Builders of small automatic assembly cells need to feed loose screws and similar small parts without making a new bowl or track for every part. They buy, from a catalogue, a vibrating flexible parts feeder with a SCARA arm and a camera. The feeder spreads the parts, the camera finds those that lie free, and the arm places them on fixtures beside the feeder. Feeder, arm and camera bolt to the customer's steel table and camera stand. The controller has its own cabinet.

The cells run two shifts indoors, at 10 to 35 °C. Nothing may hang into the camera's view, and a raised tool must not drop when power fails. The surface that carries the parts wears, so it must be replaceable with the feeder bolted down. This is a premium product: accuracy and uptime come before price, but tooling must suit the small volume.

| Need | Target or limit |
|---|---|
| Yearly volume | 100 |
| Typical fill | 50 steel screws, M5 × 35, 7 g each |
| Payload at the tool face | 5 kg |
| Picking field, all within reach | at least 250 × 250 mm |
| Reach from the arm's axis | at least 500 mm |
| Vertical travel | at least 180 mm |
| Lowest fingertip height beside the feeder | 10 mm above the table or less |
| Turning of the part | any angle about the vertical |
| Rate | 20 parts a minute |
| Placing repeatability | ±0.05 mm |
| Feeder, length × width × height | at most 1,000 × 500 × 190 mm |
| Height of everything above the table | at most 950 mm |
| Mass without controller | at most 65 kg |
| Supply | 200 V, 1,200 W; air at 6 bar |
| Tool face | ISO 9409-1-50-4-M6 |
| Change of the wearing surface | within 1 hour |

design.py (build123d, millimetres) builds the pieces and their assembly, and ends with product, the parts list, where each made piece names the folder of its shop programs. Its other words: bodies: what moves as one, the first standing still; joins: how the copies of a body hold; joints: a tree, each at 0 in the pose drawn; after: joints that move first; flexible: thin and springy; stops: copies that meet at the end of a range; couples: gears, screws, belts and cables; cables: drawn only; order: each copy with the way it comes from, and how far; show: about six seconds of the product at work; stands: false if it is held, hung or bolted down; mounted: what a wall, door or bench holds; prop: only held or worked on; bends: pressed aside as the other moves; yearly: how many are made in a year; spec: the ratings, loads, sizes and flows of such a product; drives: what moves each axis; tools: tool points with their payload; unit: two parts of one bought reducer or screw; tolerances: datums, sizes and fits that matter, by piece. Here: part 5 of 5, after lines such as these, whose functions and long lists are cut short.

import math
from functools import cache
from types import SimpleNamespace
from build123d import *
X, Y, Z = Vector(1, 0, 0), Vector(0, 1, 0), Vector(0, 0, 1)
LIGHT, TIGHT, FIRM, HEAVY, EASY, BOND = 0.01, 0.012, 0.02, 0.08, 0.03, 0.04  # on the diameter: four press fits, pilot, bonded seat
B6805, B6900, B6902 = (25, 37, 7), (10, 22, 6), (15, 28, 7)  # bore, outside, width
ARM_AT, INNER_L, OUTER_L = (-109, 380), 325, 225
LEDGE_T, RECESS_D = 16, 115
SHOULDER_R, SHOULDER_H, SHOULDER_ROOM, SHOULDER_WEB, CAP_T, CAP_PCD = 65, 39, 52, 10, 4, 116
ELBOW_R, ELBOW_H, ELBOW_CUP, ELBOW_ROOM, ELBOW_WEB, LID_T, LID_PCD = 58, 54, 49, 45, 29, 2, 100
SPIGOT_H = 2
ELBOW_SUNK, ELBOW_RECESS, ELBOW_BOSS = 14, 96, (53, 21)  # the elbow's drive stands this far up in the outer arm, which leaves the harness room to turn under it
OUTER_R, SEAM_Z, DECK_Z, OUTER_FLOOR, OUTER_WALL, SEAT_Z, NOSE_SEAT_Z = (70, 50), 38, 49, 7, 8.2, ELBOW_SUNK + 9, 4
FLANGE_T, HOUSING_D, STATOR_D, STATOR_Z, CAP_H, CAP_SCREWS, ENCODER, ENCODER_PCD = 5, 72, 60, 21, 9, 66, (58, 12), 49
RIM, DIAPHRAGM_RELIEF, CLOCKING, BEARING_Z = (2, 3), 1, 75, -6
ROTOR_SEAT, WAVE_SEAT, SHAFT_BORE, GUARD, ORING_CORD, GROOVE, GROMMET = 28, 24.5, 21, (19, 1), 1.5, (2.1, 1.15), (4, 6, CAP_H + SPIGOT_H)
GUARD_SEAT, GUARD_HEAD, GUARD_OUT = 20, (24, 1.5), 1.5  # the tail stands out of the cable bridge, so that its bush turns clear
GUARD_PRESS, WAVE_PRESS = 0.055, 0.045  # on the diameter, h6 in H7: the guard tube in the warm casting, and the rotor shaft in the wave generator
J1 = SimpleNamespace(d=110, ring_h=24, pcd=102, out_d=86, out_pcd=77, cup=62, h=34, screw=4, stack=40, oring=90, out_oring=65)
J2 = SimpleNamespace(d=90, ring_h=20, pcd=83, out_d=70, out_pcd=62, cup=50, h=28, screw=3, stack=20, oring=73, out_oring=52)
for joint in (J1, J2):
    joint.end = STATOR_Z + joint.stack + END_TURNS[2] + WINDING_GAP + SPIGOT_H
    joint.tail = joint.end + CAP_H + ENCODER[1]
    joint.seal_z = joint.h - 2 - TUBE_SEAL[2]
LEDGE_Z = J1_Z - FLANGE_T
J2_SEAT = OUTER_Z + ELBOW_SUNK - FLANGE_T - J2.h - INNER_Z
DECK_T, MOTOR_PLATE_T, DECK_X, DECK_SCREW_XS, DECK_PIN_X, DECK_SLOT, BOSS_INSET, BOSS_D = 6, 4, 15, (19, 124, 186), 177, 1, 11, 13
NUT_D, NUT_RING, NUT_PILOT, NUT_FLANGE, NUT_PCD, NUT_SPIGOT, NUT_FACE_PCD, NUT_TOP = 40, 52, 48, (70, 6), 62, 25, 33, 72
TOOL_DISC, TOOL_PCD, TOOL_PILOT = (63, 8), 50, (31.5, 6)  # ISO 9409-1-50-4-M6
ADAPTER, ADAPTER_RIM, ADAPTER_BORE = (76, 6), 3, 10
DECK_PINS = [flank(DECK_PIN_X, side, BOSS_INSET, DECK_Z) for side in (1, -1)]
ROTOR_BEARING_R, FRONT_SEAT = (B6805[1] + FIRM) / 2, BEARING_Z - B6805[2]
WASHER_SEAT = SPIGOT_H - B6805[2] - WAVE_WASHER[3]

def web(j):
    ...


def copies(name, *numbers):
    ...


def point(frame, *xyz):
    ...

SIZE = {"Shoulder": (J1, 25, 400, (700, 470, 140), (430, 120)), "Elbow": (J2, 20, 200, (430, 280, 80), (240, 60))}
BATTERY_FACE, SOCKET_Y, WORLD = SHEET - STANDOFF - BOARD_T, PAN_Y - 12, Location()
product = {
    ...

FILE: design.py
    "tolerances": {
        "Base": {"general": "ISO 2768-mK", "features": [{"at": [HOUSING_D / 2 + EASY / 2, 0, LEDGE_Z - LEDGE_T / 2], "size": "H7"}]},
        "Outer arm": {"general": "ISO 2768-mK", "datums": [[OUTER_L - NUT_PCD / 2, 8, 0], [OUTER_L + (NUT_PILOT + EASY) / 2, 0, NOSE_SEAT_Z / 2]],
                      "features": [{"at": [0, 0, (ELBOW_SUNK + SEAT_Z) / 2], "size": "H7"}, {"at": [OUTER_L, 0, NOSE_SEAT_Z / 2], "size": "H7"}, *[{"at": point(WORLD, *(p - Z * 3)), "position": 0.05} for p in DECK_PINS]]},
        "Deck": {"general": "ISO 2768-mK", "datums": [[OUTER_L - NUT_PCD / 2, 8, 0]], "features": [{"at": point(WORLD, DECK_PINS[0].X, DECK_PINS[0].Y, DECK_T / 2), "size": "H7", "position": 0.05}]},
        "Tool flange": {"general": "ISO 2768-mK", "features": [{"at": [0, 0, TOOL_PILOT[1] / 2], "size": "H7"}, {"at": [TOOL_DISC[0] / 2, 0, TOOL_DISC[1] / 2], "size": "h8"}]},
        "Gripper adapter": {"general": "ISO 2768-mK", "features": [{"at": [(TOOL_DISC[0] + EASY) / 2, 0, ADAPTER[1] + 1], "size": "H7"}]},
        "Inner arm": {"general": "ISO 2768-mK", "features": [{"at": [(J1.out_d + EASY) / 2, 0, 1], "size": "H7"}, {"at": [INNER_L + (J2.out_d + EASY) / 2, 0, J2_SEAT + 1], "size": "H7"},
                                                             *[{"at": [x + GUARD_SEAT / 2, 0, z], "size": "H7"} for x, z in ((0, SHOULDER_WEB - 4), (INNER_L, ELBOW_WEB + 4))]]},
        **{f"{name} guard tube": {"general": "ISO 2768-mK", "datums": [[GUARD_HEAD[0] / 2 - 1, 0, 0], [(GUARD_SEAT + GUARD_PRESS) / 2, 0, -web(j) / 2]],
                                  "features": [{"at": [(GUARD_SEAT + GUARD_PRESS) / 2, 0, -web(j) / 2], "size": "h6"}, {"at": [GUARD[0] / 2, 0, -web(j) - 4], "size": "h8", "position": 0.02, "ra": 0.4}]}
           for name, (j, *_) in SIZE.items()},
        # Housing, shaft and cap set the room of the wave washers
        "Motor cap": {"general": "ISO 2768-mK", "datums": [[CAP_SCREWS / 2, 0, 0]], "features": [{"at": [B6805[1] / 2 - 2, 0, WASHER_SEAT], "place": 0.05}]},
        **{f"{name} rotor shaft": {"general": "ISO 2768-mK", "datums": [[B6805[0] / 2 + 0.6, 0, FRONT_SEAT]],
                                   "features": [{"at": [B6805[0] / 2 + 0.6, 0, SPIGOT_H - j.end], "place": 0.1}, {"at": [(WAVE_SEAT + WAVE_PRESS) / 2, 0, j.seal_z / 2], "size": "h6"}]} for name, (j, *_) in SIZE.items()},
        **{f"{name} motor housing": {"general": "ISO 2768-mK", "features": [{"at": [HOUSING_D / 2, 0, -STATOR_Z], "size": "h7"}, {"at": [ROTOR_BEARING_R, 0, BEARING_Z - 3], "size": "H7"},
                                                                             {"at": [(j.d + EASY) / 2, 0, 1], "size": "H7"}, {"at": [B6805[1] / 2 - 1, 0, BEARING_Z], "place": 0.05},
                                                                             {"at": [CAP_SCREWS / 2, 0, -j.end], "place": 0.05}]} for name, (j, *_) in SIZE.items()},
    },
    "stands": False,
    "mounted": ["Base-1", "Camera-1", *copies("Foot", 1, 2, 3, 4)],
    "spec": {"grams": 55600, "volts": 200, "watts": 1200},
}
